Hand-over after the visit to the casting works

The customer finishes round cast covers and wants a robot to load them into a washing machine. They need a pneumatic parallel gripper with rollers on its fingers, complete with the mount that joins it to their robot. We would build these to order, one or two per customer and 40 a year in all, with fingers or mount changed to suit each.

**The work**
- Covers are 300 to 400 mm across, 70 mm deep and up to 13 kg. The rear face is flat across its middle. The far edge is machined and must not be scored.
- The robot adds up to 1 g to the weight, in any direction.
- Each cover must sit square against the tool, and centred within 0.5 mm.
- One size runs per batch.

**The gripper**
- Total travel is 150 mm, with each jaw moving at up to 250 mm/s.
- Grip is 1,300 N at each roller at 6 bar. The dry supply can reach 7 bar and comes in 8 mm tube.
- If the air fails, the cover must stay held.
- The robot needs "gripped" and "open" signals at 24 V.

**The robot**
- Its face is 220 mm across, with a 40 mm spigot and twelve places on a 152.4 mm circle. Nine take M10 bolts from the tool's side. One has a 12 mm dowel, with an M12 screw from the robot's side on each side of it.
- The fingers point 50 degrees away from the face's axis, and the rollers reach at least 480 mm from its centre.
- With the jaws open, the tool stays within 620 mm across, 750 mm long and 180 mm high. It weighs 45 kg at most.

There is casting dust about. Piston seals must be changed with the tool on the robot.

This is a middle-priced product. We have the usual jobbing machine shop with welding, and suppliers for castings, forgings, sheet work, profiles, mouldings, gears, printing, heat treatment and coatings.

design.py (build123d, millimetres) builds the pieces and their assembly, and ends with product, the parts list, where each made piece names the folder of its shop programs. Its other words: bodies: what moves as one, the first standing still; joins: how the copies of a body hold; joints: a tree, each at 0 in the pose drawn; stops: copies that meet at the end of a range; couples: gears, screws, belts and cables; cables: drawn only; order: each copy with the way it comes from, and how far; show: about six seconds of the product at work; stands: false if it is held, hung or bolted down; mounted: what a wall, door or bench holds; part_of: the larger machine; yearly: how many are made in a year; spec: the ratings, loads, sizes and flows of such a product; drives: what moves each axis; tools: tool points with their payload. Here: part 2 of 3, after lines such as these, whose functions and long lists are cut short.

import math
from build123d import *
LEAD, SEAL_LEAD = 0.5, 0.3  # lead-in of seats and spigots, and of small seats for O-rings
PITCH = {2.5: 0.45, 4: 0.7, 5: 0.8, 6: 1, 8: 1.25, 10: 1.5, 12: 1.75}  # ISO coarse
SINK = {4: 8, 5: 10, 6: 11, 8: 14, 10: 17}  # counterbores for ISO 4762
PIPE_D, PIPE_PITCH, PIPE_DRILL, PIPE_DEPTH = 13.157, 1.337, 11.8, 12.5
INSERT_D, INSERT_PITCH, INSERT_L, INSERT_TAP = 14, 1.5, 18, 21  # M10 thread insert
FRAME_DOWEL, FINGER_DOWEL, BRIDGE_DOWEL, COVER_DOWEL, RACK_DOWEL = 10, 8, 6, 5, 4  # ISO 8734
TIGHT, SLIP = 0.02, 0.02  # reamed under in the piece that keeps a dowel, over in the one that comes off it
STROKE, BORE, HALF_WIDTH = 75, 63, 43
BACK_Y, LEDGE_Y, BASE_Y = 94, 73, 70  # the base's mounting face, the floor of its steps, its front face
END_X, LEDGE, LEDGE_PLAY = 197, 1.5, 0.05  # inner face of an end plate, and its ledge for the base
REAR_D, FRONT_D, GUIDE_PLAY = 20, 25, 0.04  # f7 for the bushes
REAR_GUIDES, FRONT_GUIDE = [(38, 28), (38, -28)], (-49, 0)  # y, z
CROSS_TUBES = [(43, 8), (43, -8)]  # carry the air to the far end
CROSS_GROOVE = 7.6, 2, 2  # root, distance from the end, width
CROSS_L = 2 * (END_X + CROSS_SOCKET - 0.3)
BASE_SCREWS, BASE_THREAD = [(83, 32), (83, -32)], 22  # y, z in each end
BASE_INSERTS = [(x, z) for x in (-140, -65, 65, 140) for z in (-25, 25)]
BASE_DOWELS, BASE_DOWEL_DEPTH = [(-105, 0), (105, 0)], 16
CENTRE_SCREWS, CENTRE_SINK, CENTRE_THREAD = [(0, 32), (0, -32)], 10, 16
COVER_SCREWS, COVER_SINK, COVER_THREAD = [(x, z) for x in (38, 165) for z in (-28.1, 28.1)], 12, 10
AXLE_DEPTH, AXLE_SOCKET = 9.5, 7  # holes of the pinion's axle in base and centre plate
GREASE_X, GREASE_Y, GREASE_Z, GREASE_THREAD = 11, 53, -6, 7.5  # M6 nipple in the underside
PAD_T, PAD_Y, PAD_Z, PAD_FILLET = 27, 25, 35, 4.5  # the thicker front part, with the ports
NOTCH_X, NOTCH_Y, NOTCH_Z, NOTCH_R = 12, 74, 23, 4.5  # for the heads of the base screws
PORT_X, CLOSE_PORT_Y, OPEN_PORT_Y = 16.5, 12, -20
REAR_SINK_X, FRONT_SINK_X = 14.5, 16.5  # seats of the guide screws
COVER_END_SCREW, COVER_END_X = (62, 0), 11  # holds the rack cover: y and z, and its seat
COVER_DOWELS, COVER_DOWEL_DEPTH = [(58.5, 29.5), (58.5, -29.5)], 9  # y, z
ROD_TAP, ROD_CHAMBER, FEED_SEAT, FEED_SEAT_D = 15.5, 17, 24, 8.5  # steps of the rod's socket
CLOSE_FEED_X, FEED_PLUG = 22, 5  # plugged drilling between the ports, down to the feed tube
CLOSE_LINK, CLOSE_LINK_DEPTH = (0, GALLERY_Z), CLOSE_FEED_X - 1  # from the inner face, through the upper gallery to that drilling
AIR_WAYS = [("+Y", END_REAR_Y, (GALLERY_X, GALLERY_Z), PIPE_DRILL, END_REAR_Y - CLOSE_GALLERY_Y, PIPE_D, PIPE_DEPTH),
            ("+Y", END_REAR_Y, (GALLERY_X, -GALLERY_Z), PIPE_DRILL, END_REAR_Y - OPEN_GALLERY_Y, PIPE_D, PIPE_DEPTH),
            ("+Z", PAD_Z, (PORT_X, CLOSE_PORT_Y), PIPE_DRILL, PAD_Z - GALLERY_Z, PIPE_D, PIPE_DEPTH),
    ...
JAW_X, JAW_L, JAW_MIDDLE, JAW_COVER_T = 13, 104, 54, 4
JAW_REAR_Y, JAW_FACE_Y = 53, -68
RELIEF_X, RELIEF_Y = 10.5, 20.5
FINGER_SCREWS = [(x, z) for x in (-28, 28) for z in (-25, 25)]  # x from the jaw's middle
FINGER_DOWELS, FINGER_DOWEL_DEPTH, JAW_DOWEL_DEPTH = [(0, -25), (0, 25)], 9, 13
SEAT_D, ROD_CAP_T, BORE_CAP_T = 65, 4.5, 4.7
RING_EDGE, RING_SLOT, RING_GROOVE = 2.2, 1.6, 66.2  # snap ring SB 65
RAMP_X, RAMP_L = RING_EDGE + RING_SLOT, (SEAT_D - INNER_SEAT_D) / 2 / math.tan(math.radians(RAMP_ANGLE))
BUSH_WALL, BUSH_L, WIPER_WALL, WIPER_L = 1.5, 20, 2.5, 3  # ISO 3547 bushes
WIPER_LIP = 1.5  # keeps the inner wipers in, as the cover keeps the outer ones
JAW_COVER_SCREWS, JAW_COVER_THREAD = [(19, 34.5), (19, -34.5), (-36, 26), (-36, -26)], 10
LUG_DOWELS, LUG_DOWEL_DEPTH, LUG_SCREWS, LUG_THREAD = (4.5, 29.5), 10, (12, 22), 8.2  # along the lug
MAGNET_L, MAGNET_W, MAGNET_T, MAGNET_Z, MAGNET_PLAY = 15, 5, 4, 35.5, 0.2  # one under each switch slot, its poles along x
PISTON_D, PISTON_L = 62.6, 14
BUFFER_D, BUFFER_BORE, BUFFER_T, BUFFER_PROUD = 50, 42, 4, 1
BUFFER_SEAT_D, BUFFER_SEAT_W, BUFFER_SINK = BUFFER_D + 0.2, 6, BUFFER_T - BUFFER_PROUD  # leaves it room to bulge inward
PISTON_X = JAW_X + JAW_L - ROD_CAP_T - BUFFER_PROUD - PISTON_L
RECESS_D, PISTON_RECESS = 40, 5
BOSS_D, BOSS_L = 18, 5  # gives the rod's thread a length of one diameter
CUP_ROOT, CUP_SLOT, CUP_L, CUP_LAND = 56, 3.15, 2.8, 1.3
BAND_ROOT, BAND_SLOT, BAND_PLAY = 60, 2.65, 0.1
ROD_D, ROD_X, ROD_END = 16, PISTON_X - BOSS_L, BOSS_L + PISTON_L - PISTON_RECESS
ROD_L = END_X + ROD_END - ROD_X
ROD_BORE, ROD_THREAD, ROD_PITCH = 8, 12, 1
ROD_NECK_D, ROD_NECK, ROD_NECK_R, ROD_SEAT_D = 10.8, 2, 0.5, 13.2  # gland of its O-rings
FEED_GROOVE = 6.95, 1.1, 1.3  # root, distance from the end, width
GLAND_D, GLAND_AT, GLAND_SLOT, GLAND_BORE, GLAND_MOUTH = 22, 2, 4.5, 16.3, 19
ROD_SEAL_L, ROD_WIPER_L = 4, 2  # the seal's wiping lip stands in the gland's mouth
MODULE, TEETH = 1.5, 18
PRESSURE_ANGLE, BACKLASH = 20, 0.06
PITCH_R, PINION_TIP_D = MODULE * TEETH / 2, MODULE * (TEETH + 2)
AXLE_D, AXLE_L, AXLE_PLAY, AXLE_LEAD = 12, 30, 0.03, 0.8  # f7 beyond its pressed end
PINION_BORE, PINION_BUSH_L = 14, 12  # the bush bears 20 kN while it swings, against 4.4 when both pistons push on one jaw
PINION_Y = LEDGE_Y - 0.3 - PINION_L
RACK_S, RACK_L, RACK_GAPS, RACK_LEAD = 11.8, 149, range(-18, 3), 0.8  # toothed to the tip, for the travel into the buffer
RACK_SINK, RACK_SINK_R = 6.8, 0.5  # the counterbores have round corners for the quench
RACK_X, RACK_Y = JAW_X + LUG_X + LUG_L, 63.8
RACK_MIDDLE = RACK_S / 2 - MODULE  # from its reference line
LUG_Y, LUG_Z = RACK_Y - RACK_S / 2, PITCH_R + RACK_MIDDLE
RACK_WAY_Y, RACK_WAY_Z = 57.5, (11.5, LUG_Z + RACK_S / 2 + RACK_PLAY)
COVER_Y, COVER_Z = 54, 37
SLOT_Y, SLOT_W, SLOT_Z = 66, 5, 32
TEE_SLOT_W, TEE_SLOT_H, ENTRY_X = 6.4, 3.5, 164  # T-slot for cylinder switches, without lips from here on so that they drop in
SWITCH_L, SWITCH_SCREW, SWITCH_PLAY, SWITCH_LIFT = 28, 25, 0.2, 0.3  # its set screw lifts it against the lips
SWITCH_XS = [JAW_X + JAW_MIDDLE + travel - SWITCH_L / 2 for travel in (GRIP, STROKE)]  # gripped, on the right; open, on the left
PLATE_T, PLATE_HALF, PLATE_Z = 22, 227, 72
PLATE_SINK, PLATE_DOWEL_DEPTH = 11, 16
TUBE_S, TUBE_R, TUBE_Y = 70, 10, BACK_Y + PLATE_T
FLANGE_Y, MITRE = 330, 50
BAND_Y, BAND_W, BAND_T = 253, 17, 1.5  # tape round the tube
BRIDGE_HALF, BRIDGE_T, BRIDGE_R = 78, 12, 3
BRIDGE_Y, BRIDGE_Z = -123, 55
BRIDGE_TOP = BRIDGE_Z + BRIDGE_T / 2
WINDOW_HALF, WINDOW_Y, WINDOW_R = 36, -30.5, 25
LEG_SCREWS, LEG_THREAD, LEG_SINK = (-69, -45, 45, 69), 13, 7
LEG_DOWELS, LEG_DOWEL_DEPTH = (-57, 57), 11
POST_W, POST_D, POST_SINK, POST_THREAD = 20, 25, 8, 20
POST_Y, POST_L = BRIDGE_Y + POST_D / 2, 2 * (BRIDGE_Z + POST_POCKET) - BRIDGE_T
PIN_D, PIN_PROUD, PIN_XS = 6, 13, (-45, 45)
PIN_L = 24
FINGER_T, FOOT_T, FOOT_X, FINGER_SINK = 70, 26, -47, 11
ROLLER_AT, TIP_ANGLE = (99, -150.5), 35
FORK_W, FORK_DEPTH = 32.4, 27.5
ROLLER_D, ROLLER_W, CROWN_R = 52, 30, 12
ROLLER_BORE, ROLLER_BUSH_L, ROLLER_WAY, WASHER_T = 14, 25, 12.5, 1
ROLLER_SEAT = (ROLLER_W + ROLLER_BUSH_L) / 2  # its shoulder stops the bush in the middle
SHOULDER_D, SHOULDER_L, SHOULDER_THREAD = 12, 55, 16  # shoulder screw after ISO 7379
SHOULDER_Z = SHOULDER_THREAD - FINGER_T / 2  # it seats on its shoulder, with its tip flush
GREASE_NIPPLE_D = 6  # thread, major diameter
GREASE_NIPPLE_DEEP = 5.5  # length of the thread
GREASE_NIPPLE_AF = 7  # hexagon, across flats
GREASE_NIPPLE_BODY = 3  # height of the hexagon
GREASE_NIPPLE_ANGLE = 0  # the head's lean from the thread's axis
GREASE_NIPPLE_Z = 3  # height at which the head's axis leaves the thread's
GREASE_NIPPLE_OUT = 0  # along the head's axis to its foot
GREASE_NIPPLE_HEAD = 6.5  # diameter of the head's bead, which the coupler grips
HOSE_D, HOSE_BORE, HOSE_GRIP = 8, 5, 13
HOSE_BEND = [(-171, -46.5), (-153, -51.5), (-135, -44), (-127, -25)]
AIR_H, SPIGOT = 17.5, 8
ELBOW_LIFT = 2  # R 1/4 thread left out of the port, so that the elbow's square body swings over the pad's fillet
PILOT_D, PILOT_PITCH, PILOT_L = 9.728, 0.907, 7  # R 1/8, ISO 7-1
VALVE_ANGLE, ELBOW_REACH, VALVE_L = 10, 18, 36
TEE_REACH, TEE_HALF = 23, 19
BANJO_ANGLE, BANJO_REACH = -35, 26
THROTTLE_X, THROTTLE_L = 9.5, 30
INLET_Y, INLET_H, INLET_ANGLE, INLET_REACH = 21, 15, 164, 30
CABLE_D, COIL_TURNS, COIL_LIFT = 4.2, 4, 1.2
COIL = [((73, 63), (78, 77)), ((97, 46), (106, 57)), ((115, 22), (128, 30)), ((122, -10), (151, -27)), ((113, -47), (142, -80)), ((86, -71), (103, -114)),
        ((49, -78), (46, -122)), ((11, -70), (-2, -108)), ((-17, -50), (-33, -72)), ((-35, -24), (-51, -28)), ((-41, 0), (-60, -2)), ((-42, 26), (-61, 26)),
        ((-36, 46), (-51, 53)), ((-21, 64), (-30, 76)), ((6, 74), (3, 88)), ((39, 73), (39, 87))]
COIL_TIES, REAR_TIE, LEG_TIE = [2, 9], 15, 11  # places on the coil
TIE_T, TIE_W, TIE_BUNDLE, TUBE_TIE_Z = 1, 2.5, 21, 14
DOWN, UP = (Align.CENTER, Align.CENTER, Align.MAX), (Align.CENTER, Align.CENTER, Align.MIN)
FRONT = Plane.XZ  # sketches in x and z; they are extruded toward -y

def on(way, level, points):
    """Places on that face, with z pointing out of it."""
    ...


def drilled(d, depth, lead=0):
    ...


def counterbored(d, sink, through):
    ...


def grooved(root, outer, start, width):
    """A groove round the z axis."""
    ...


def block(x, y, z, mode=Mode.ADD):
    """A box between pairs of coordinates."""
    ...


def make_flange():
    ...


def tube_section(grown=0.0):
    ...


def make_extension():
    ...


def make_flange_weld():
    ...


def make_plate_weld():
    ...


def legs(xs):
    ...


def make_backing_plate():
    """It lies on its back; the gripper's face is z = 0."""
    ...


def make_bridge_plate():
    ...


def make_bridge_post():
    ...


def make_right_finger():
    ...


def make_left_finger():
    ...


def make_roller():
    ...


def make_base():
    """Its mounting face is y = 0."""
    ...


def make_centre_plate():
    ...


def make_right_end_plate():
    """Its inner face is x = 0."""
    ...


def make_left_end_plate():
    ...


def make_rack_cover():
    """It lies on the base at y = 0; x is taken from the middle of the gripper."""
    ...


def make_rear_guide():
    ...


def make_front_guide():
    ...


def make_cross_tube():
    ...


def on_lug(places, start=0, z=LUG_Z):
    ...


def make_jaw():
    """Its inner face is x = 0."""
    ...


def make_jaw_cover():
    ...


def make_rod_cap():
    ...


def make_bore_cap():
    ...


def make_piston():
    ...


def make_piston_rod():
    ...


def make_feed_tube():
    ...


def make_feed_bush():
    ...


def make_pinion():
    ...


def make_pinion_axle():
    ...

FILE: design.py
def make_rack():
    """Its reference line is the x axis, with a gap at the origin; the teeth point to -z."""
    slope = math.tan(math.radians(PRESSURE_ANGLE))
    gap = math.pi * MODULE / 4 + BACKLASH / 2
    mouth, floor = gap + MODULE * slope, gap - 1.25 * MODULE * slope
    with BuildPart() as rack:
        block((RACK_X - RACK_L, RACK_X), (-RACK_S / 2, RACK_S / 2), (-MODULE, RACK_S - MODULE))
        chamfer(rack.faces().sort_by(Axis.X)[0].edges(), RACK_LEAD)
        with BuildSketch(FRONT):
            with Locations(*[(k * math.pi * MODULE, 0) for k in RACK_GAPS]):
                Polygon((-mouth, -MODULE), (mouth, -MODULE), (floor, 1.25 * MODULE), (-floor, 1.25 * MODULE), align=None)
        extrude(amount=RACK_S, both=True, mode=Mode.SUBTRACT)
        with Locations(*on("-Y", -RACK_S / 2, on_lug(LUG_DOWELS, JAW_X, RACK_MIDDLE))):
            drilled(RACK_DOWEL + SLIP, RACK_S, LEAD)
        with Locations(*on("+Y", RACK_S / 2, on_lug(LUG_SCREWS, JAW_X, RACK_MIDDLE))):
            counterbored(4, RACK_SINK, RACK_S)
        fillet(rack.edges().filter_by(GeomType.CIRCLE).filter_by(lambda e: abs(2 * e.radius - SINK[4]) < 0.01).group_by(Axis.Y)[0], RACK_SINK_R)
    return rack.part


# ---------------------------------------------------------------- bought: fasteners, bearings and seals

def hex_socket(across, top, depth):
    with BuildSketch(Plane.XY.offset(top)) as socket:
        RegularPolygon(across / 2, 6, major_radius=False)
    extrude(socket.sketch, depth, dir=(0, 0, -1), mode=Mode.SUBTRACT)


def hexagon(across, plane, length):
    with BuildSketch(plane) as flats:
        RegularPolygon(across / 2, 6, major_radius=False)
    extrude(flats.sketch, length, dir=plane.z_dir)


def make_cap_screw(d, length):
    head, key = {4: (7, 3), 5: (8.5, 4), 6: (10, 5), 8: (13, 6), 10: (16, 8)}[d]
    with BuildPart() as screw:
        Cylinder(head / 2, d, align=UP)
        chamfer(screw.edges().sort_by(Axis.Z)[-1], 0.09 * d)
        Cylinder(d / 2, length, align=DOWN)
        chamfer(screw.edges().sort_by(Axis.Z)[0], min(0.12 * d, 0.6))
        hex_socket(key, d, 0.55 * d)
    return screw.part


def make_jaw_cover_screw():
    with BuildPart() as screw:
        Cone(2, 4.48, 2.48, align=DOWN)
        Cylinder(2, 12, align=DOWN)
        hex_socket(2.5, 0, 1.8)
    return screw.part


def make_headless(d, length, key):
    with BuildPart() as plug:
        Cylinder(d / 2, length, align=DOWN)
        chamfer(plug.edges().filter_by(GeomType.CIRCLE), 0.06 * d)
        hex_socket(key, 0, length / 2)
    return plug.part


def make_roller_axle():
    with BuildPart() as screw:
        with Locations((0, 0, SHOULDER_L)):
            Cylinder(9, 9, align=UP)
        chamfer(screw.edges().sort_by(Axis.Z)[-1], 0.8)
        hex_socket(6, SHOULDER_L + 9, 5)
        Cylinder((SHOULDER_D - 0.03) / 2, SHOULDER_L, align=UP)
        Cylinder(5, SHOULDER_THREAD, align=DOWN)
        chamfer(screw.edges().sort_by(Axis.Z)[0], 0.9)
        grooved(7.9, 10, -3, 3)
    return screw.part


def make_grease_nipple_nipple():
    lean = math.radians(GREASE_NIPPLE_ANGLE)
    along = (math.sin(lean), 0, math.cos(lean))
    with BuildPart() as nipple:
        Cylinder(GREASE_NIPPLE_D / 2, GREASE_NIPPLE_DEEP, align=(Align.CENTER, Align.CENTER, Align.MAX))
        chamfer(nipple.edges().group_by(Axis.Z)[0], 0.6)
        with BuildSketch():
            RegularPolygon(GREASE_NIPPLE_AF / 2, 6, major_radius=False, rotation=30)  # a flat faces +x
        extrude(amount=GREASE_NIPPLE_BODY)
        with BuildSketch(Plane(origin=(0, 0, GREASE_NIPPLE_Z), x_dir=(along[2], 0, -along[0]), z_dir=(0, -1, 0))):  # half the head
            f = GREASE_NIPPLE_OUT
            Polygon((0, 0), (3, 0), (3, f), (2.45, f + 1.4), (2.45, f + 2.8), (GREASE_NIPPLE_HEAD / 2, f + 3.8), (GREASE_NIPPLE_HEAD / 2, f + 4.9), (1.6, f + 7.5), (0, f + 7.5), align=None)
        revolve(axis=Axis((0, 0, GREASE_NIPPLE_Z), along))
        with Locations(Plane(origin=(0, 0, GREASE_NIPPLE_Z), x_dir=(along[2], 0, -along[0]), z_dir=along).offset(GREASE_NIPPLE_OUT + 7.5)):
            Cylinder(1, 1, mode=Mode.SUBTRACT)
            with Locations((0, 0, -0.9)):
                Sphere(0.9)  # the ball that closes it
        with Locations((0, 0, -GREASE_NIPPLE_DEEP)):
            Cylinder(1.25, GREASE_NIPPLE_DEEP + GREASE_NIPPLE_Z, align=(Align.CENTER, Align.CENTER, Align.MIN), mode=Mode.SUBTRACT)
    return nipple.part


def make_dowel(d, length):
    with BuildPart() as pin:
        Cylinder(d / 2, length, align=UP)
        chamfer(pin.edges().filter_by(GeomType.CIRCLE), 0.08 * d)
    return pin.part


def make_sleeve(bore, outer, length, edge=0.0):
    """Bushes, washers, inserts, buffers and the wear band."""
    with BuildPart() as sleeve:
        Cylinder(outer / 2, length, align=UP)
        if edge:
            chamfer(sleeve.edges().filter_by(GeomType.CIRCLE), edge)
        Cylinder(bore / 2, length, align=UP, mode=Mode.SUBTRACT)
    return sleeve.part


def make_o_ring(bore, cord):
    with BuildPart() as ring:
        Torus((bore + cord) / 2, cord / 2)
    return ring.part


def make_u_cup(bore, outer, length):
    """The lips open to +z and stand a little into both faces."""
    r, w = bore / 2, (outer - bore) / 2
    with BuildPart() as seal:
        with BuildSketch(Plane.XZ):
            Polygon((r + 0.1, 0), (r + w - 0.1, 0), (r + w + 0.35, 0.85 * length), (r + 0.8 * w, length), (r + w / 2, length / 2),
                    (r + 0.2 * w, length), (r - 0.35, 0.85 * length), align=None)
        revolve(axis=Axis.Z)
    return seal.part


def make_rod_seal():
    """A u-cup, with a wiping lip on its heel."""
    r = ROD_D / 2
    with BuildPart() as seal:
        add(make_u_cup(ROD_D, GLAND_D, ROD_SEAL_L))
        with BuildSketch(Plane.XZ):
            Polygon((r + 0.3, 0), (r - 0.3, -ROD_WIPER_L), (r + 0.3, -ROD_WIPER_L), (r + 1.4, -0.6), (r + 1.4, 0), align=None)
        revolve(axis=Axis.Z)
    return seal.part


def make_wiper(d):
    r = d / 2
    with BuildPart() as wiper:
        with BuildSketch(Plane.XZ):
            Polygon((r + 0.4, 0), (r + WIPER_WALL, 0), (r + WIPER_WALL, WIPER_L), (r + 1.4, WIPER_L), (r + 1.2, 1.4), (r + 0.4, WIPER_L), (r - 0.3, WIPER_L), (r + 0.4, 1.2), align=None)
        revolve(axis=Axis.Z)
    return wiper.part


def make_snap_ring():
    with BuildPart() as ring:
        Cylinder(RING_GROOVE / 2, 1.5, align=UP)
        Cylinder(RING_GROOVE / 2 - 3.3, 1.5, align=UP, mode=Mode.SUBTRACT)
        block((-3, 3), (0, RING_GROOVE), (0, 1.5), Mode.SUBTRACT)
    return ring.part


# ---------------------------------------------------------------- bought: air fittings

def rod_along(way, place, start, end, d, mode=Mode.ADD):
    """A cylinder along one of the axes."""
    with Locations(*on("+" + way, start, [place])):
        Cylinder(d / 2, end - start, align=UP, mode=mode)


def push_in(place, mouth, body):
    """The end of a push-in fitting that opens along +x, with its release collar."""
    rod_along("X", place, mouth - 3, mouth - 1, HOSE_D + 2)
    rod_along("X", place, mouth - 1.2, mouth, body - 1.5)
    rod_along("X", place, mouth - HOSE_GRIP, mouth, HOSE_D, Mode.SUBTRACT)


def make_port_elbow():
    with BuildPart() as elbow:
        block((-8, 8), (-8, 8), (ELBOW_LIFT, AIR_H))
        block((-8, ELBOW_REACH), (-8, 8), (AIR_H - 8, AIR_H + 8))
        chamfer(elbow.edges().filter_by(Axis.Z).group_by(Axis.X)[0], 2)
        rod_along("Z", (0, 0), -SPIGOT, ELBOW_LIFT, PIPE_D)
        rod_along("Z", (0, 0), -SPIGOT, AIR_H + 3.5, 7, Mode.SUBTRACT)
        rod_along("X", (0, AIR_H), 0, ELBOW_REACH, 6.5, Mode.SUBTRACT)
        rod_along("X", (0, AIR_H), ELBOW_REACH - SPIGOT - 1, ELBOW_REACH, PIPE_D, Mode.SUBTRACT)
    return elbow.part


def make_check_valve():
    with BuildPart() as valve:
        rod_along("X", (0, 0), -SPIGOT, 17, PIPE_D)
        rod_along("X", (0, 0), 0, 2, 17)
        hexagon(17, Plane.YZ.offset(17), 8)
        rod_along("X", (0, 0), 25, VALVE_L, 17)
        rod_along("X", (0, 0), -SPIGOT, 14, 6.5, Mode.SUBTRACT)
        rod_along("Y", (THROTTLE_X, 0), 0, 9, 5.5, Mode.SUBTRACT)
        rod_along("X", (0, 0), VALVE_L - PILOT_L - 2, VALVE_L, PILOT_D, Mode.SUBTRACT)
    return valve.part


def make_throttle_body():
    with BuildPart() as body:
        rod_along("X", (0, 0), 2, 17, 19)
        rod_along("Y", (THROTTLE_X, 0), 0, THROTTLE_L, 13)
        rod_along("Z", (THROTTLE_X, INLET_Y), 0, INLET_H - 8.5, 12)
        rod_along("Z", (THROTTLE_X, INLET_Y), 0, INLET_H - 3.5, 8)
        rod_along("X", (0, 0), 2, 17, PIPE_D, Mode.SUBTRACT)
        rod_along("Y", (THROTTLE_X, 0), 0, 25, 5.5, Mode.SUBTRACT)
        rod_along("Y", (THROTTLE_X, 0), THROTTLE_L - 5.5, THROTTLE_L, 9, Mode.SUBTRACT)
        rod_along("Z", (THROTTLE_X, INLET_Y), 0, INLET_H, 5, Mode.SUBTRACT)
    return body.part


def make_throttle_needle():
    with BuildPart() as needle:
        rod_along("Z", (0, 0), -5, 0, 9)
        rod_along("Z", (0, 0), 0, 5, 11)
        rod_along("Z", (0, 0), 5, 11, 5)
        hexagon(12, Plane.XY.offset(7.5), 2.5)
        rod_along("Z", (0, 0), 11, 17, 10.5)
        chamfer(needle.edges().sort_by(Axis.Z)[-1], 1)
    return needle.part


def make_inlet_elbow():
    with BuildPart() as elbow:
        rod_along("X", (0, 0), -7, INLET_REACH - 2, 15)
        fillet(elbow.edges().filter_by(GeomType.CIRCLE).sort_by(Axis.X)[0], 5)
        chamfer(elbow.edges().filter_by(GeomType.CIRCLE).sort_by(Axis.X)[-1], 1)
        rod_along("Z", (0, 0), -8.5, 0, 12)
        rod_along("Z", (0, 0), -8.5, -3.5, 8, Mode.SUBTRACT)
        rod_along("Z", (0, 0), -8.5, 1, 5, Mode.SUBTRACT)
        rod_along("X", (0, 0), -3, INLET_REACH, 6, Mode.SUBTRACT)
        rod_along("X", (0, 0), INLET_REACH - HOSE_GRIP, INLET_REACH, HOSE_D, Mode.SUBTRACT)
        rod_along("X", (0, 0), INLET_REACH - 8, INLET_REACH, HOSE_D + 2, Mode.SUBTRACT)
    return elbow.part


def make_inlet_collar():
    with BuildPart() as collar:
        rod_along("X", (0, 0), INLET_REACH - 2, INLET_REACH, 13)
        rod_along("X", (0, 0), INLET_REACH - 8, INLET_REACH, HOSE_D + 2)
        rod_along("X", (0, 0), INLET_REACH - 8, INLET_REACH, HOSE_D, Mode.SUBTRACT)
    return collar.part


def make_tee_stud():
    with BuildPart() as stud:
        rod_along("Z", (0, 0), -PILOT_L, 15, PILOT_D)
        hexagon(12, Plane.XY.offset(0.5), 7.5)
        rod_along("Z", (0, 0), -PILOT_L, 15, 5, Mode.SUBTRACT)
    return stud.part


def make_tee_body():
    """Its run lies along x, and its branch points to +y."""
    with BuildPart() as tee:
        rod_along("X", (0, 0), 0, TEE_HALF - 2.5, 14)
        push_in((0, 0), TEE_HALF, 14)
        mirror(about=Plane.YZ)
        rod_along("Y", (0, 0), 0, TEE_REACH - 15, 11)
        rod_along("X", (0, 0), -TEE_HALF, TEE_HALF, HOSE_BORE + 1, Mode.SUBTRACT)
        rod_along("Y", (0, 0), 0, TEE_REACH, 5, Mode.SUBTRACT)
    return tee.part


def make_banjo_bolt():
    with BuildPart() as bolt:
        rod_along("Z", (0, 0), -SPIGOT, 0, PIPE_D)
        rod_along("Z", (0, 0), 0, AIR_H - 7.5, 17)
        rod_along("Z", (0, 0), 0, AIR_H + 7, 11)
        hexagon(12, Plane.XY.offset(AIR_H + 6.5), 4)
        rod_along("Z", (0, 0), AIR_H + 10.5, AIR_H + 17, 8)  # head of the throttle's needle
        rod_along("Z", (0, 0), -SPIGOT, AIR_H + 3.5, 7, Mode.SUBTRACT)
        rod_along("X", (0, AIR_H), 0, 9, 5.5, Mode.SUBTRACT)
    return bolt.part


def make_banjo_body():
    with BuildPart() as body:
        rod_along("Z", (0, 0), AIR_H - 7.5, AIR_H + 6.5, 18)
        chamfer(body.edges().sort_by(Axis.Z)[-1], 1)
        rod_along("X", (0, AIR_H), 0, BANJO_REACH - 2.5, 12.8)
        push_in((0, AIR_H), BANJO_REACH, 14)
        rod_along("Z", (0, 0), 0, 2 * AIR_H, 11, Mode.SUBTRACT)
        rod_along("X", (0, AIR_H), 0, BANJO_REACH, 5.5, Mode.SUBTRACT)
    return body.part


def make_vent_valve():
    """It is shut: its bore ends at the seat, below the outlet. The hexagon stands clear of the end plate's rear part."""
    with BuildPart() as valve:
        rod_along("Z", (0, 0), -SPIGOT, 0, PIPE_D)
        rod_along("Z", (0, 0), 0, 9, 14)
        hexagon(14, Plane.XY.offset(9), 7)
        rod_along("Z", (0, 0), 16, 19, 8)
        rod_along("Z", (0, 0), 19, 27, 16)
        chamfer(valve.edges().sort_by(Axis.Z)[-1], 1)
        rod_along("Z", (0, 0), -SPIGOT, 6, 5, Mode.SUBTRACT)
        rod_along("X", (0, 12.5), 0, 9, 2.5, Mode.SUBTRACT)
    return valve.part


CLOSE_PORT = Pos(-END_X - PORT_X, CLOSE_PORT_Y, PAD_Z) * Rot(0, 0, VALVE_ANGLE)
OPEN_PORT = Pos(-END_X - PORT_X, OPEN_PORT_Y, PAD_Z) * Rot(0, 0, BANJO_ANGLE)
VALVE = CLOSE_PORT * Pos(ELBOW_REACH, 0, AIR_H)
INLET = VALVE * Pos(THROTTLE_X, INLET_Y, INLET_H) * Rot(0, 0, INLET_ANGLE)
TEE = VALVE * Pos(VALVE_L + TEE_REACH, 0, 0) * Rot(0, 0, 90)


def point(place, *offset):
    return (place * Pos(*offset)).position


def make_air_loop():
    a, b = [point(OPEN_PORT, BANJO_REACH + s, 0, AIR_H) for s in (-HOSE_GRIP, 1)]
    c, d = [point(TEE, -TEE_HALF + s, 0, 0) for s in (-1, HOSE_GRIP)]
    with BuildPart() as hose:
        with BuildLine() as run:
            Line(a, b)
            Spline(b, *[(*p, a.Z) for p in HOSE_BEND], c, tangents=(b - a, d - c))
            Line(c, d)
        with BuildSketch(Plane(a, z_dir=b - a)):
            Circle(HOSE_D / 2)
            Circle(HOSE_BORE / 2, mode=Mode.SUBTRACT)
        sweep(path=run.line)
    return hose.part


# ---------------------------------------------------------------- bought: switches, ties and tape

def make_switch():
    """The floor of its slot is z = 0; its cable leaves at x = 0."""
    with BuildPart() as switch:
        for width, top in (SLOT_W, COVER_Z - SLOT_Z), (TEE_SLOT_W, TEE_SLOT_H):
            half = (width - SWITCH_PLAY) / 2
            block((0, SWITCH_L), (-half, half), (SWITCH_LIFT, top))
        with Locations((SWITCH_SCREW, 0, COVER_Z - SLOT_Z)):
            drilled(2.5, COVER_Z - SLOT_Z)  # M2.5 through
    return switch.part


def make_magnet():
    with BuildPart() as magnet:
        block((-MAGNET_L / 2, MAGNET_L / 2), (-MAGNET_T, 0), (-MAGNET_W / 2, MAGNET_W / 2))
    return magnet.part


def make_cable_plug():
    with BuildPart() as plug:
        rod_along("Z", (0, 0), 0, 9, 9)
        chamfer(plug.edges().filter_by(GeomType.CIRCLE), 1)
        with Locations((0, 0, 9)):
            drilled(6, 5)
        block((-0.6, 0.6), (2.2, 3.2), (4, 8))  # key
        with PolarLocations(1.5, 3, 30):
            Cylinder(0.45, 8, align=UP)
    return plug.part


def strap(inside, width):
    """A tie's strap round a section in x and z."""
    with BuildSketch() as loop:
        add(inside)
        offset(amount=TIE_T)
        add(inside, mode=Mode.SUBTRACT)
    extrude(FRONT * loop.sketch, width / 2, both=True)


def make_coil_tie(tail=(32, 10), bend=120):
    high = 2 * CABLE_D
    with BuildSketch() as bundle:
        RectangleRounded(TIE_BUNDLE, high, CABLE_D / 2)
    with BuildPart() as tie:
        strap(bundle.sketch, TIE_W)
        block((TIE_BUNDLE / 2 - 5, TIE_BUNDLE / 2), (-2.3, 2.3), (high / 2, high / 2 + 4))
        with BuildSketch(FRONT):
            with BuildLine():
                RadiusArc((TIE_BUNDLE / 2 - 1, high / 2 + 2), (TIE_BUNDLE / 2 + tail[0], high / 2 + tail[1]), bend)
            trace(line_width=TIE_T)
        extrude(amount=TIE_W / 2, both=True)
    return tie.part


def make_leg_tie():
    """It goes round the bridge's left leg and the coil on it."""
    inner, outer, top = -WINDOW_HALF, -BRIDGE_HALF, BRIDGE_T / 2
    over = top + COIL_LIFT + 2 * CABLE_D
    with BuildSketch() as held:
        Polygon((outer, -top), (inner, -top), (inner, top), (inner - 3.5, over), (COIL[LEG_TIE][1][0] - 2, over), (outer, top), align=None)
    with BuildPart() as tie:
        strap(held.sketch, 4.8)
        block((inner - 4, inner + 3), (-4, 4), (over, over + 5.5))
    return tie.part


def make_tube_tie():
    with BuildPart() as tie:
        strap(tube_section(), 3.6)
        with BuildSketch(Plane.XY.offset(TUBE_TIE_Z)):
            with BuildLine():
                ThreePointArc((TUBE_S / 2 + TIE_T / 2, 0), (TUBE_S / 2 + 3.5, 28), (TUBE_S / 2 + 9, 55))
            trace(line_width=TIE_T)
        extrude(amount=3.6)
    return tie.part


def make_tape_band():
    with BuildPart() as band:
        extrude(FRONT * tube_section(BAND_T), BAND_W / 2, both=True)
        extrude(FRONT * tube_section(), BAND_W / 2, both=True, mode=Mode.SUBTRACT)
        add(make_tube_tie(), mode=Mode.SUBTRACT)
    return band.part


# ---------------------------------------------------------------- places

AXIS_Z = PLATE_Z
RIGHT = Pos(0, 0, AXIS_Z)
LEFT = RIGHT * Rot(0, 180, 0)
SIDES = [RIGHT, LEFT]
ACROSS = Plane.YZ.location  # a piece's z along +x, its x along +y
HANDS = [(1, "+X"), (-1, "-X")]
FINGER_X = JAW_X + JAW_MIDDLE
ROLLER_X, ROLLER_Y = FINGER_X + ROLLER_AT[0], JAW_FACE_Y + ROLLER_AT[1]
JAW_END, INNER_BUSH_X = JAW_X + JAW_L, JAW_X + WIPER_LIP + WIPER_L


def at(way, level, points):
    return [RIGHT * p for p in on(way, level, points)]


def each_side(*faces):
    """Places on the right half of the gripper, then the same on the left."""
    return [side * p for side in SIDES for face in faces for p in on(*face)]


def on_axis(*faces):
    return each_side(*[(way, x, [(0, 0)]) for way, x in faces])


def on_jaws(points):
    return [(FINGER_X + x, z) for x, z in points]


def plugs(ways, hands=(1, -1)):
    return [p for s in hands for way, level, (x, v), *_ in ways for p in at(way, level, [(s * (END_X + x), v)])]


def coil_point(place, out, layer):
    """out: 0 on the inner edge of the coil, 1 on the outer."""
    inner, outer = COIL[place % len(COIL)]
    return Vector(*inner) + (Vector(*outer) - Vector(*inner)) * out + Vector(0, 0, AXIS_Z + BRIDGE_TOP + COIL_LIFT + (layer + 0.5) * CABLE_D)


def tie_place(place):
    inner, outer = [coil_point(place, out, 0.5) for out in (0, 1)]
    return Plane((inner + outer) / 2, x_dir=outer - inner, z_dir=(0, 0, 1)).location


def coiled(layer, first, last, outward):
    """A cable's way round the coil."""
    def spot(k):
        turn, place = divmod(k - 3, len(COIL))
        share = min(max((turn + min(place / 6, 1) - (0 if outward else 1)) / (COIL_TURNS - 1), 0), 1)
        return coil_point(k, share if outward else 1 - share, layer)

    return [(spot(k), (spot(k + 1) - spot(k - 1)).normalized()) for k in range(first, last + 1)]


def over_slot(*run):
    """Places above a switch slot: x, height over its middle, and the heading in degrees."""
    return [((x, SLOT_Y, SLOT_MIDDLE + rise), (math.cos(math.radians(a)), 0, math.sin(math.radians(a)))) for x, rise, a in run]


SLOT_MIDDLE = AXIS_Z + (SLOT_Z + COVER_Z) / 2
SWITCHES = [RIGHT * Pos(s * x, SLOT_Y, SLOT_Z) * Rot(0, 0, 90 - s * 90) for (s, _), x in zip(HANDS, SWITCH_XS)]
PLUG_AT, PLUG_WAY = Vector(158, -11, AXIS_Z + BRIDGE_TOP), Vector(0.6, -0.7, -0.4).normalized()
TURN_X, TURN_R = 41, (coil_point(0, 0, 1).Z - SLOT_MIDDLE) / 2  # the first cable turns up round the bridge's right leg
GRIP_CABLE = [*over_slot((SWITCH_XS[0], 0, 180), (TURN_X, 0, 180), (TURN_X - TURN_R, TURN_R, 90), (TURN_X, 2 * TURN_R, 0)),
              *coiled(1, 0, COIL_TURNS * len(COIL) + 2, True), (PLUG_AT, PLUG_WAY)]
OPEN_CABLE = [*over_slot((-SWITCH_XS[1], 0, 0), (-66, 0, 0), (-32, 12, 35)),
              *coiled(0, -2, COIL_TURNS * len(COIL) + 3, False), (coil_point(6, 0.5, 2), Vector(-1, -0.1, 0).normalized())]

if __name__ == "__main__":
    screw = {size: make_cap_screw(*size) for size in [(4, 12), (4, 20), (5, 20), (6, 25), (8, 20), (8, 25), (10, 30)]}
    bridge_plate, roller, jaw, jaw_cover, rack_cover, rack = make_bridge_plate(), make_roller(), make_jaw(), make_jaw_cover(), make_rack_cover(), make_rack()
    rear_guide, cross_tube, rod_cap, bore_cap, piston = make_rear_guide(), make_cross_tube(), make_rod_cap(), make_bore_cap(), make_piston()
    piston_rod, feed_tube, feed_bush = make_piston_rod(), make_feed_tube(), make_feed_bush()
    rear_bush, front_bush = [make_sleeve(d, d + 2 * BUSH_WALL, BUSH_L, 0.4) for d in (REAR_D, FRONT_D)]
    rear_wiper, front_wiper, snap_ring = make_wiper(REAR_D), make_wiper(FRONT_D), make_snap_ring()
    piston_seal, rod_seal, wear_band = make_u_cup(CUP_ROOT, BORE, CUP_L), make_rod_seal(), make_sleeve(BAND_ROOT, BORE - BAND_PLAY, 2.5)
    buffer, bore_cap_ring, rack_dowel, switch_screw = make_sleeve(BUFFER_BORE, BUFFER_D, BUFFER_T), make_o_ring(61, 1.5), make_dowel(RACK_DOWEL, 16), make_headless(2.5, 4, 1.3)
    cap_ring, rod_ring, feed_ring, cross_ring = make_o_ring(62, 1.5), make_o_ring(10.5, 1.5), make_o_ring(6.8, 1), make_o_ring(7.5, 1.5)
    insert, magnet, switch, coil_tie = make_sleeve(10, INSERT_D, INSERT_L, 0.5), make_magnet(), make_switch(), make_coil_tie()
    pipe_plug, feed_plug, jaw_cover_screw = make_headless(PIPE_D, 10, 7), make_headless(FEED_PLUG, 5, 2.5), make_jaw_cover_screw()

    frame_dowel, finger_dowel, bridge_dowel, cover_dowel = make_dowel(FRAME_DOWEL, 30), make_dowel(FINGER_DOWEL, 20), make_dowel(BRIDGE_DOWEL, 20), make_dowel(COVER_DOWEL, 16)
    support_pin, axle = make_dowel(PIN_D, PIN_L), make_roller_axle()
    roller_bush, washer = make_sleeve(SHOULDER_D, ROLLER_BORE, ROLLER_BUSH_L, 0.3), make_sleeve(SHOULDER_D, 18, WASHER_T)
    rollers = [RIGHT * Pos(s * ROLLER_X, ROLLER_Y, 0) for s in (1, -1)]
    pinion_place = RIGHT * Pos(0, PINION_Y, 0) * Rot(-90, 0, 90)
    feed_bushes = ROD_X, END_X + ROD_CHAMBER
    link_plugs = [p for s, way in ((1, "-X"), (-1, "+X")) for p in at(way, s * END_X, [CLOSE_LINK])]
    assembly = Compound(children=[
        RIGHT * Pos(0, BACK_Y, 0) * Rot(90, 0, 0) * make_backing_plate(),  # Backing plate-1
        RIGHT * Pos(0, TUBE_Y, 0) * make_extension(),  # Extension-1
        RIGHT * Pos(0, FLANGE_Y, 0) * Rot(-90 - MITRE, 0, 0) * make_flange(),  # Flange-1
        RIGHT * Pos(0, TUBE_Y, 0) * Rot(0, 0, 180) * make_plate_weld(),  # Plate weld-1
        RIGHT * Pos(0, FLANGE_Y, 0) * make_flange_weld(),  # Flange weld-1
        RIGHT * Pos(0, BAND_Y, 0) * make_tube_tie(),  # Tube tie-1
        RIGHT * Pos(0, BAND_Y, 0) * make_tape_band(),  # Tape band-1
        *[p * frame_dowel for p in at("-Y", BACK_Y + PLATE_DOWEL_DEPTH - 1, BASE_DOWELS)],  # Base dowel
        *[p * screw[10, 30] for p in at("+Y", TUBE_Y - PLATE_SINK, BASE_INSERTS)],  # Mounting screw
        RIGHT * Pos(0, BACK_Y, 0) * make_base(),  # Base-1
        *[p * insert for p in at("-Y", BACK_Y - 0.5, BASE_INSERTS)],  # Base insert
        RIGHT * make_centre_plate(),  # Centre plate-1
        *[p * screw[8, 25] for p in at("+Y", BACK_Y - CENTRE_SINK, CENTRE_SCREWS)],  # Centre plate screw
        *[p * make_grease_nipple_nipple() for p in at("-Z", -HALF_WIDTH, [(GREASE_X, GREASE_Y)])],  # Grease nipple
        RIGHT * Pos(END_X, 0, 0) * make_right_end_plate(),  # Right end plate-1
        RIGHT * Pos(-END_X, 0, 0) * make_left_end_plate(),  # Left end plate-1
        *[p * screw[10, 30] for p in each_side(("+X", END_X + NOTCH_X, BASE_SCREWS))],  # End plate screw
        *[p * pipe_plug for p in plugs(AIR_WAYS[:2])],  # Gallery plug
        *[p * pipe_plug for p in plugs(AIR_WAYS[3:4], [1])],  # Port plug
        *[p * make_vent_valve() for p in plugs(AIR_WAYS[2:3], [1])],  # Vent valve
        *[p * feed_plug for (s, _), link in zip(HANDS, link_plugs) for p in [*plugs(AIR_WAYS[5:], [s]), link]],  # Passage plug
        *[p * rear_guide for p in at("+X", 0, REAR_GUIDES)],  # Rear guide
        *[p * make_front_guide() for p in at("+X", 0, [FRONT_GUIDE])],  # Front guide
        *[p * screw[8, 25] for p in each_side(("+X", END_X + REAR_SINK_X, REAR_GUIDES))],  # Rear guide screw
        *[p * screw[10, 30] for p in each_side(("+X", END_X + FRONT_SINK_X, [FRONT_GUIDE]))],  # Front guide screw
        *[p * cross_tube for p in at("+X", 0, CROSS_TUBES)],  # Cross tube
        *[p * cross_ring for s, way in HANDS for p in at(way, s * (CROSS_L / 2 - CROSS_GROOVE[1] - CROSS_GROOVE[2] / 2), CROSS_TUBES)],  # Cross tube O-ring
        *[side * Pos(0, BASE_Y, 0) * rack_cover for side in SIDES],  # Rack cover
        *[p * cover_dowel for p in each_side(("+X", END_X - COVER_DOWEL_DEPTH + 1, COVER_DOWELS))],  # Cover dowel
        *[p * screw[5, 20] for p in each_side(("+X", END_X + COVER_END_X, [COVER_END_SCREW]))],  # Cover end screw
        *[p * screw[4, 20] for p in each_side(("+Y", BACK_Y - COVER_SINK, COVER_SCREWS))],  # Rack cover screw
        pinion_place * make_pinion(),  # Pinion-1
        pinion_place * Pos(0, 0, LEAD) * make_sleeve(AXLE_D, PINION_BORE, PINION_BUSH_L, 0.3),  # Pinion bush-1
        *[p * make_pinion_axle() for p in at("+Y", RACK_WAY_Y - AXLE_SOCKET, [(0, 0)])],  # Pinion axle
        *[side * Pos(0, RACK_Y, PITCH_R) * rack for side in SIDES],  # Rack
        *[p * rack_dowel for p in each_side(("+Y", LUG_Y - LUG_DOWEL_DEPTH + 1, on_lug(LUG_DOWELS, JAW_X)))],  # Rack dowel
        *[p * screw[4, 12] for p in each_side(("+Y", LUG_Y + RACK_S - RACK_SINK, on_lug(LUG_SCREWS, JAW_X)))],  # Rack screw
        *[side * Pos(JAW_X, 0, 0) * jaw for side in SIDES],  # Jaw
        *[p * rear_bush for p in each_side(("-X", JAW_END - WIPER_L, REAR_GUIDES), ("+X", INNER_BUSH_X + RELIEF_X, REAR_GUIDES))],  # Rear bush
        *[p * front_bush for p in each_side(("-X", JAW_END - WIPER_L, [FRONT_GUIDE]), ("+X", INNER_BUSH_X, [FRONT_GUIDE]))],  # Front bush
        *[p * rear_wiper for p in each_side(("+X", JAW_END - WIPER_L, REAR_GUIDES), ("-X", INNER_BUSH_X + RELIEF_X, REAR_GUIDES))],  # Rear wiper
        *[p * front_wiper for p in each_side(("+X", JAW_END - WIPER_L, [FRONT_GUIDE]), ("-X", INNER_BUSH_X, [FRONT_GUIDE]))],  # Front wiper
        *[p * insert for p in each_side(("+Y", JAW_FACE_Y + 0.5, on_jaws(FINGER_SCREWS)))],  # Jaw insert
        *[side * Pos(FINGER_X, JAW_REAR_Y, z) * magnet for side in SIDES for z in (MAGNET_Z, -MAGNET_Z)],  # Magnet
        *[side * Pos(JAW_END, 0, 0) * ACROSS * jaw_cover for side in SIDES],  # Jaw cover
        *[p * jaw_cover_screw for p in each_side(("+X", JAW_END + JAW_COVER_T, JAW_COVER_SCREWS))],  # Jaw cover screw
        *[p * rod_cap for p in on_axis(("+X", JAW_END - ROD_CAP_T))],  # Rod cap
        *[p * rod_seal for p in on_axis(("-X", JAW_END - ROD_CAP_T + GLAND_AT + GLAND_SLOT))],  # Rod seal
        *[p * bore_cap for p in on_axis(("-X", JAW_X + RAMP_X + BORE_CAP_T))],  # Bore cap
        *[p * cap_ring for p in on_axis(("+X", JAW_END - ROD_CAP_T / 2))],  # Cap O-ring
        *[p * bore_cap_ring for p in on_axis(("+X", JAW_X + RAMP_X + BORE_CAP_T / 2))],  # Bore cap O-ring
        *[p * snap_ring for p in on_axis(("-X", JAW_X + RAMP_X))],  # Snap ring
        *[p * piston for p in on_axis(("+X", PISTON_X))],  # Piston
        *[p * piston_seal for p in on_axis(("-X", PISTON_X + CUP_LAND + CUP_SLOT), ("+X", PISTON_X + PISTON_L - CUP_LAND - CUP_SLOT))],  # Piston seal
        *[p * wear_band for p in on_axis(("+X", PISTON_X + PISTON_L / 2 - 1.25))],  # Wear band
        *[p * buffer for p in on_axis(("+X", PISTON_X + PISTON_L - BUFFER_SINK), ("-X", PISTON_X + BUFFER_SINK))],  # Buffer
        *[p * piston_rod for p in on_axis(("+X", ROD_X))],  # Piston rod
        *[p * rod_ring for p in on_axis(("+X", ROD_X + ROD_END - ROD_NECK / 2), ("+X", END_X + ROD_NECK / 2))],  # Rod O-ring
        *[p * feed_tube for p in on_axis(("+X", ROD_X))],  # Feed tube
        *[p * feed_bush for p in on_axis(*[("+X", x) for x in feed_bushes])],  # Feed bush
        *[p * feed_ring for p in on_axis(*[("+X", x + FEED_GROOVE[1] + FEED_GROOVE[2] / 2) for x in feed_bushes])],  # Feed O-ring
        RIGHT * Pos(FINGER_X, JAW_FACE_Y, 0) * make_right_finger(),  # Right finger-1
        RIGHT * Pos(-FINGER_X, JAW_FACE_Y, 0) * make_left_finger(),  # Left finger-1
        *[p * finger_dowel for p in each_side(("+Y", JAW_FACE_Y - 8, on_jaws(FINGER_DOWELS)))],  # Finger dowel
        *[p * screw[10, 30] for p in each_side(("-Y", JAW_FACE_Y - FOOT_T + FINGER_SINK, on_jaws(FINGER_SCREWS)))],  # Finger screw
        *[p * roller for p in rollers],  # Roller
        *[p * Pos(0, 0, ROLLER_W / 2 - ROLLER_SEAT) * roller_bush for p in rollers],  # Roller bush
        *[p * Pos(0, 0, z) * washer for p in rollers for z in (FORK_W / 2 - WASHER_T - 0.1, 0.1 - FORK_W / 2)],  # Thrust washer
        *[p * Pos(0, 0, SHOULDER_Z) * axle for p in rollers],  # Roller axle
        *[side * Pos(0, 0, BRIDGE_Z) * bridge_plate for side in SIDES],  # Bridge plate
        RIGHT * Pos(0, POST_Y, 0) * make_bridge_post(),  # Bridge post-1
        *[p * screw[8, 20] for p in each_side(("+Z", BRIDGE_TOP - POST_SINK, [(0, POST_Y)]))],  # Post screw
        *[p * support_pin for p in at("+Y", BRIDGE_Y - PIN_PROUD, [*legs(PIN_XS), (0, 0)])],  # Support pin
        *[p * bridge_dowel for p in at("+Y", BACK_Y - 10, legs(LEG_DOWELS))],  # Bridge dowel
        *[p * screw[6, 25] for p in at("+Y", TUBE_Y - LEG_SINK, legs(LEG_SCREWS))],  # Bridge screw
        RIGHT * CLOSE_PORT * make_port_elbow(),  # Port elbow-1
        RIGHT * VALVE * make_check_valve(),  # Check valve-1
        RIGHT * VALVE * make_throttle_body(),  # Throttle body-1
        RIGHT * VALVE * Pos(THROTTLE_X, THROTTLE_L, 0) * Rot(-90, 0, 0) * make_throttle_needle(),  # Throttle needle-1
        RIGHT * INLET * make_inlet_elbow(),  # Inlet elbow-1
        RIGHT * INLET * make_inlet_collar(),  # Inlet collar-1
        RIGHT * VALVE * Pos(VALVE_L, 0, 0) * ACROSS * make_tee_stud(),  # Tee stud-1
        RIGHT * TEE * make_tee_body(),  # Tee body-1
        RIGHT * OPEN_PORT * make_banjo_bolt(),  # Banjo bolt-1
        RIGHT * OPEN_PORT * make_banjo_body(),  # Banjo body-1
        RIGHT * make_air_loop(),  # Air loop-1
        *[p * switch for p in SWITCHES],  # Switch
        *[p * Pos(SWITCH_SCREW, 0, 4) * switch_screw for p in SWITCHES],  # Switch screw
        Plane(PLUG_AT, z_dir=PLUG_WAY).location * make_cable_plug(),  # Cable plug-1
        *[tie_place(place) * coil_tie for place in COIL_TIES],  # Coil tie
        tie_place(REAR_TIE) * make_coil_tie((-32, 15), -30),  # Rear tie-1
        RIGHT * Pos(0, COIL[LEG_TIE][0][1], BRIDGE_Z) * make_leg_tie(),  # Leg tie-1
    ])


# ---------------------------------------------------------------- product

def made(folder, material, finish, threads=None):
    return {"folder": folder, "material": material, "finish": finish, **({"threads": threads} if threads else {})}


def bought(name, material, finish, grams, *threads, **more):
    return {"bought": name, "material": material, "finish": finish, "grams": grams, **({"threads": list(threads)} if threads else {}), **more}


def cap_screw(size, finish="blackened steel"):
    return {"bought": f"ISO4762 {size}", "finish": finish}


def dowel(d, length):
    return bought(f"hardened dowel pin {d} m6 x {length}, steel, ISO 8734", "hardened steel, 60 HRC", "ground steel", round(0.00617 * d * d * length, 1))


def o_ring(size):
    return {"bought": f"ORING {size}", "material": "rubber NBR"}


def thread(male, d, pitch, start, end):
    return {"male": male, "d": d, "pitch": pitch, "from": list(start), "to": list(end)}


def copies(name, *numbers):
    return [f"{name}-{n}" for n in numbers]


def half(name, side, count):
    """The copies of a piece on the right (0) or the left (1)."""
    return copies(name, *range(side * count + 1, (side + 1) * count + 1))


def put(names, way=None, travel=40, **more):
    return {"put": names, **({"from": list(way), "travel": travel} if way else {}), **more}


def toward(place, *way):
    return tuple(point(place, *way) - place.position)


ALUMINIUM, STEEL, ANODISED, BLACKENED, ORANGE = "aluminium 6061-T6", "mild steel S235", "#1c2030 anodised aluminium", "#4e4f53 blackened steel", "#ff6a1e paint"
LINED, WHITE = "mild steel strip with sintered bronze and PTFE lining", "white plastic"
CHECK_VALVE = "speed controller with pilot check valve R1/4, 8 mm tube, pilot Rc1/8, 10 bar"
BRANCH_TEE, BANJO = "push-in branch tee R1/8, 8 mm tube, swivelling, 10 bar", "push-in banjo speed controller R1/4, 8 mm tube, exhaust throttle, 10 bar"
FILLER = "MAG filler wire G3Si1, ISO 14341, laid as a fillet"
PIPE_SPIGOT = thread(True, PIPE_D, PIPE_PITCH, (0, 0, 0), (0, 0, -SPIGOT))
PIPE_PLUG = bought("taper screw plug DIN906 R1/4, steel, hexagon socket 7", STEEL, "zinc steel", 8.1, thread(True, PIPE_D, PIPE_PITCH, (0, 0, 0), (0, 0, -10)))
THREAD_INSERT = bought("solid thread insert M10, outside M14 x 1.5, 18 long", STEEL, "zinc steel", 10,
                       thread(True, INSERT_D, INSERT_PITCH, (0, 0, 0), (0, 0, INSERT_L)), thread(False, 10, PITCH[10], (0, 0, 0), (0, 0, INSERT_L)))
SMALL_TIE = bought("cable tie 2.5 x 100, nylon, 80 N", "pa66", WHITE, 0.3, flexible=True)
VALVE_JOINS = [("Throttle body-1", "Check valve-1"), ("Throttle needle-1", "Throttle body-1"), ("Inlet elbow-1", "Throttle body-1"), ("Inlet collar-1", "Inlet elbow-1")]
NAMES = ["Right", "Left"]
AIR_PATHS = [(point(INLET, INLET_REACH - 3, 0, 0), FINGER_X, 0), (point(TEE, TEE_HALF - 3, 0, 0), PISTON_X + PISTON_L - PISTON_RECESS / 2, ROD_D - 2)]  # mouth, and x and y in the chamber
CLOSING_FORCE, PEAK_FORCE = [round(bar / 10 * math.pi * BORE**2 / 4) for bar in (6, 7)]  # N
ROLLER_FORCE = 1300  # N at 6 bar, less the friction of the seals, and of the bushes under the finger's moment


def jaw_copies(i):
    counts = {"Jaw": 1, "Rear bush": 4, "Front bush": 2, "Rear wiper": 4, "Front wiper": 2, "Jaw insert": 4, "Magnet": 2, "Jaw cover": 1, "Jaw cover screw": 4, "Rod cap": 1, "Rod seal": 1,
              "Bore cap": 1, "Cap O-ring": 1, "Bore cap O-ring": 1, "Snap ring": 1, "Rack": 1, "Rack dowel": 2, "Rack screw": 2, "Finger dowel": 2, "Finger screw": 4, "Thrust washer": 2, "Roller axle": 1}
    return [f"{NAMES[i]} finger-1", *[c for name, n in counts.items() for c in half(name, i, n)]]


def side_joins(i):
    jaw, rod, plate, (first, second) = f"Jaw-{i + 1}", f"Piston rod-{i + 1}", f"{NAMES[i]} end plate-1", half("Feed bush", i, 2)
    pressed = [c for name, n in (("Rear bush", 4), ("Front bush", 2), ("Finger dowel", 2), ("Rack dowel", 2)) for c in half(name, i, n)]
    locked = [(rod, plate), (f"Piston-{i + 1}", rod), *[(c, jaw) for c in half("Rack screw", i, 2)], (f"Roller axle-{i + 1}", f"{NAMES[i]} finger-1"),
              *[(c, jaw) for c in half("Jaw insert", i, 4)], *[(c, "Base-1") for c in half("Base insert", i, 4)]]
    return [*[[c, jaw, "press"] for c in pressed], *[[c, jaw, "glue"] for c in half("Magnet", i, 2)], *[[c, f"Piston-{i + 1}", "glue"] for c in half("Buffer", i, 2)],
            *[[c, plate, "glue"] for c in half("Passage plug", i, 3)],  # anaerobic thread sealant
            *[[a, b, "glue"] for a, b in locked],  # thread locker: strong in the end plate and on the inserts, medium on the rest and on all other screws
            [first, f"Feed tube-{i + 1}", "glue"], [second, f"Feed tube-{i + 1}", "glue"], [first, rod, "glue"],  # retaining compound
            *[[c, f"Rack cover-{i + 1}", "press"] for c in half("Cover dowel", i, 2)], [f"Roller bush-{i + 1}", f"Roller-{i + 1}", "press"]]


def side_steps(i):
    """One jaw with its cylinder, rack, end plate and rack cover, built aside. The rod cap goes on over a fitting sleeve, and the rod is
    screwed into the end plate by the piston's spanner holes, to 10 N m, before the bore cap closes the bore."""
    def own(name, count=1):
        return half(name, i, count)

    side, out, inward = NAMES[i].lower(), (1 - 2 * i, 0, 0), (2 * i - 1, 0, 0)
    rear, front, rear_wipers, front_wipers = own("Rear bush", 4), own("Front bush", 2), own("Rear wiper", 4), own("Front wiper", 2)
    rod_rings, buffers, feed_rings, feed_bushes = [own(name, 2) for name in ("Rod O-ring", "Buffer", "Feed O-ring", "Feed bush")]
    top_plug, bottom_plug, link_plug = own("Passage plug", 3)
    return [
        {"group": f"{side} feed tube", "steps": [put(own("Feed tube")), put(feed_bushes[:1], inward, 10), put(feed_rings[:1], in_place="opened")]},
        {"group": f"{side} piston", "steps": [put(own("Piston")), put(buffers[:1], out, 10), put(buffers[1:], inward, 15), put(own("Piston seal", 2) + own("Wear band"), in_place="opened")]},
        {"group": f"{side} rod", "steps": [put(own("Piston rod")), put(rod_rings, in_place="opened"), put([f"@{side} feed tube"], inward, 140),
                                           put(feed_bushes[1:], out, 10), put(feed_rings[1:], in_place="opened"), put([f"@{side} piston"], inward, 25)]},
        {"group": f"{side} rod cap", "steps": [put(own("Rod cap")), put(own("Rod seal") + own("Cap O-ring"), in_place="opened")]},
        {"group": f"{side} bore cap", "steps": [put(own("Bore cap")), put(own("Bore cap O-ring"), in_place="opened")]},
        {"group": f"{side} rack cover", "steps": [put(own("Rack cover")), put(own("Cover dowel", 2), out, 15)]},
        {"group": f"{side} end plate", "steps": [put([f"{NAMES[i]} end plate-1"]), put(own("Gallery plug", 2), (0, 1, 0), 15),
                                                 put([top_plug, *(copies("Port plug", 1) if i == 0 else [])], (0, 0, 1), 20), put([bottom_plug], (0, 0, -1), 20), put([link_plug], inward, 20),
                                                 put([f"@{side} rack cover"], inward, 15), put(own("Cover end screw"), out, 35)]},
        {"group": f"{side} side", "steps": [
            put(own("Jaw")), put(rear[:2] + front[:1], out, 30), put(rear[2:] + front[1:], inward, 40),
            put(rear_wipers[:2] + front_wipers[:1], out, 10), put(rear_wipers[2:] + front_wipers[1:], in_place="opened"),
            put(own("Jaw insert", 4), (0, -1, 0), 25), put(own("Finger dowel", 2), (0, -1, 0), 20), put(own("Magnet", 2) + own("Rack dowel", 2), (0, 1, 0), 20),
            put([f"@{side} rod"], out, 30), put([f"@{side} rod cap"], out, 120), put(own("Jaw cover"), out, 115), put(own("Jaw cover screw", 4), out, 20),
            put([f"@{side} end plate"], out, 120), put(own("Rack"), (0, 1, 0), 20), put(own("Rack screw", 2), (0, 1, 0), 25),
            put([f"@{side} bore cap"], inward, 15), put(own("Snap ring"), in_place="opened")]},
        {"group": f"{side} roller", "steps": [put(own("Roller")), put(own("Roller bush"), (0, 0, 1), 35)]},
        {"group": f"{side} switch", "steps": [put(own("Switch")), put(own("Switch screw"), (0, 0, 1), 10)]},
        {"group": f"{side} bridge plate", "steps": [put(own("Bridge plate")), put(copies("Support pin", 2 - i, 4 - i), (0, -1, 0), 20)]},
        {"group": f"{side} finger", "steps": [put([f"{NAMES[i]} finger-1"]), put([f"@{side} roller"], (0, -1, 0), 60), put(own("Thrust washer", 2), (0, -1, 0), 40), put(own("Roller axle"), (0, 0, 1), 80)]},
    ]


def cable(d, finish, run):
    return {"d": d, "finish": finish, "through": [["frame", [round(v, 2) for v in p], [round(v, 3) for v in way]] for p, way in run]}


def lead(finish, spread):
    start, way = OPEN_CABLE[-1]
    return cable(1.4, finish, [(start, way), (start + way * 42 + Vector(0, spread + 13, 0), (-0.9, 0.4, 0))])


product = {
    "name": "Pneumatic parallel gripper with rollers",
    "yearly": 40,
    "pieces": {
        "Backing plate": made("backing_plate", STEEL, BLACKENED), "Extension": made("extension", STEEL, BLACKENED), "Flange": made("flange", STEEL, BLACKENED),
        "Bridge plate": made("bridge_plate", STEEL, BLACKENED), "Bridge post": made("bridge_post", STEEL, BLACKENED),
        "Right finger": made("right_finger", ALUMINIUM, ORANGE), "Left finger": made("left_finger", ALUMINIUM, ORANGE), "Roller": made("roller", "brass C360", "brass"),
        "Base": made("base", ALUMINIUM, ANODISED), "Centre plate": made("centre_plate", ALUMINIUM, ANODISED), "Rack cover": made("rack_cover", ALUMINIUM, ANODISED),
        "Right end plate": made("right_end_plate", ALUMINIUM, ANODISED, [thread(False, ROD_THREAD, ROD_PITCH, (ROD_NECK, 0, 0), (ROD_TAP, 0, 0))]),
        "Left end plate": made("left_end_plate", ALUMINIUM, ANODISED, [thread(False, ROD_THREAD, ROD_PITCH, (-ROD_NECK, 0, 0), (-ROD_TAP, 0, 0))]),
        "Rear guide": made("rear_guide", "hardened shaft steel", "polished steel"), "Front guide": made("front_guide", "hardened shaft steel", "polished steel"),
        "Cross tube": made("cross_tube", "stainless steel 304", "stainless steel"),
        "Jaw": made("jaw", ALUMINIUM, ANODISED), "Jaw cover": made("jaw_cover", "stainless steel 304", "stainless steel"),
        "Rod cap": made("rod_cap", ALUMINIUM, "aluminium"), "Bore cap": made("bore_cap", ALUMINIUM, "aluminium"),
        "Piston": made("piston", ALUMINIUM, "aluminium", [thread(False, ROD_THREAD, ROD_PITCH, (0, 0, -BOSS_L), (0, 0, ROD_END - ROD_NECK - BOSS_L))]),
        "Piston rod": made("piston_rod", "steel C45", "#cdb977 nickel-plated steel", [thread(True, ROD_THREAD, ROD_PITCH, (0, 0, z), (0, 0, z + ROD_END - ROD_NECK)) for z in (0, ROD_L - ROD_END + ROD_NECK)]),
        "Feed tube": made("feed_tube", "brass C260", "brass"), "Feed bush": made("feed_bush", "brass C360", "brass"),
        "Rack": made("rack", "case-hardening steel 16MnCr5", "steel"), "Pinion": made("pinion", "case-hardening steel 16MnCr5", "steel"),
        "Pinion axle": made("pinion_axle", "case-hardening steel 16MnCr5", "polished steel"),
        "Plate weld": bought(FILLER, STEEL, BLACKENED, 29), "Flange weld": bought(FILLER, STEEL, BLACKENED, 45),
        "Mounting screw": cap_screw("M10x30"), "End plate screw": cap_screw("M10x30"), "Front guide screw": cap_screw("M10x30"), "Finger screw": cap_screw("M10x30"),
        "Centre plate screw": cap_screw("M8x25"), "Rear guide screw": cap_screw("M8x25"), "Post screw": cap_screw("M8x20"), "Bridge screw": cap_screw("M6x25"),
        "Rack screw": cap_screw("M4x12"), "Rack cover screw": cap_screw("M4x20"), "Cover end screw": cap_screw("M5x20"), "Jaw cover screw": {"bought": "ISO10642 M4x12"},
        "Switch screw": {"bought": "ISO4026 M2.5x4", "finish": "blackened steel"},
        "Passage plug": {"bought": "ISO4026 M5x5", "finish": "zinc steel"}, "Gallery plug": PIPE_PLUG, "Port plug": PIPE_PLUG, "Base insert": THREAD_INSERT, "Jaw insert": THREAD_INSERT,
        "Base dowel": dowel(FRAME_DOWEL, 30), "Finger dowel": dowel(FINGER_DOWEL, 20), "Bridge dowel": dowel(BRIDGE_DOWEL, 20), "Cover dowel": dowel(COVER_DOWEL, 16),
        "Rack dowel": dowel(RACK_DOWEL, 16), "Support pin": dowel(PIN_D, PIN_L),
        "Roller axle": bought("shoulder screw 12 x 55, M10, after ISO 7379, 12.9", "alloy steel 12.9", "blackened steel", 73, thread(True, 10, PITCH[10], (0, 0, -3), (0, 0, -SHOULDER_THREAD))),
        "Grease nipple": bought("grease nipple M6, DIN 71412 A, straight", "zinc steel", "zinc steel", 3.1, thread(True, GREASE_NIPPLE_D, PITCH[6], (0, 0, -GREASE_NIPPLE_DEEP), (0, 0, 0))),
        "Thrust washer": bought("shim ring 12 x 18 x 1, steel, DIN 988", "spring steel", "steel", 1.1),
        "Roller bush": bought("wrapped composite bush 12 x 14 x 25", LINED, "tin-plated steel", 7.7), "Pinion bush": bought("wrapped composite bush 12 x 14 x 12", LINED, "tin-plated steel", 3.7),
        "Rear bush": bought("wrapped composite bush 20 x 23 x 20", LINED, "tin-plated steel", 15.2), "Front bush": bought("wrapped composite bush 25 x 28 x 20", LINED, "tin-plated steel", 18.7),
        "Rear wiper": bought("rod wiper 20 x 25 x 3, polyurethane", "TPU", "black rubber", 0.5), "Front wiper": bought("rod wiper 25 x 30 x 3, polyurethane", "TPU", "black rubber", 0.6),
        "Piston seal": bought("pneumatic piston seal 63 x 56 x 2.8, NBR u-cup, 10 bar", "rubber NBR", "black rubber", 1.8),
        "Rod seal": bought("pneumatic rod seal and wiper 16 x 22 x 6, NBR u-cup with wiping lip, 10 bar", "rubber NBR", "black rubber", 0.9),
        "Buffer": bought("buffer washer 42 x 50 x 4, NBR, 90 Shore A", "rubber NBR", "black rubber", 2.9),
        "Wear band": bought("split piston wear band 63 x 60 x 2.5, filled PTFE", "PTFE", "brown plastic", 2, flexible=True),
        "Snap ring": bought("bore snap ring SB 65 x 1.5, groove 66.2 x 1.6", "spring steel", "blackened spring steel", 7.5, flexible=True),
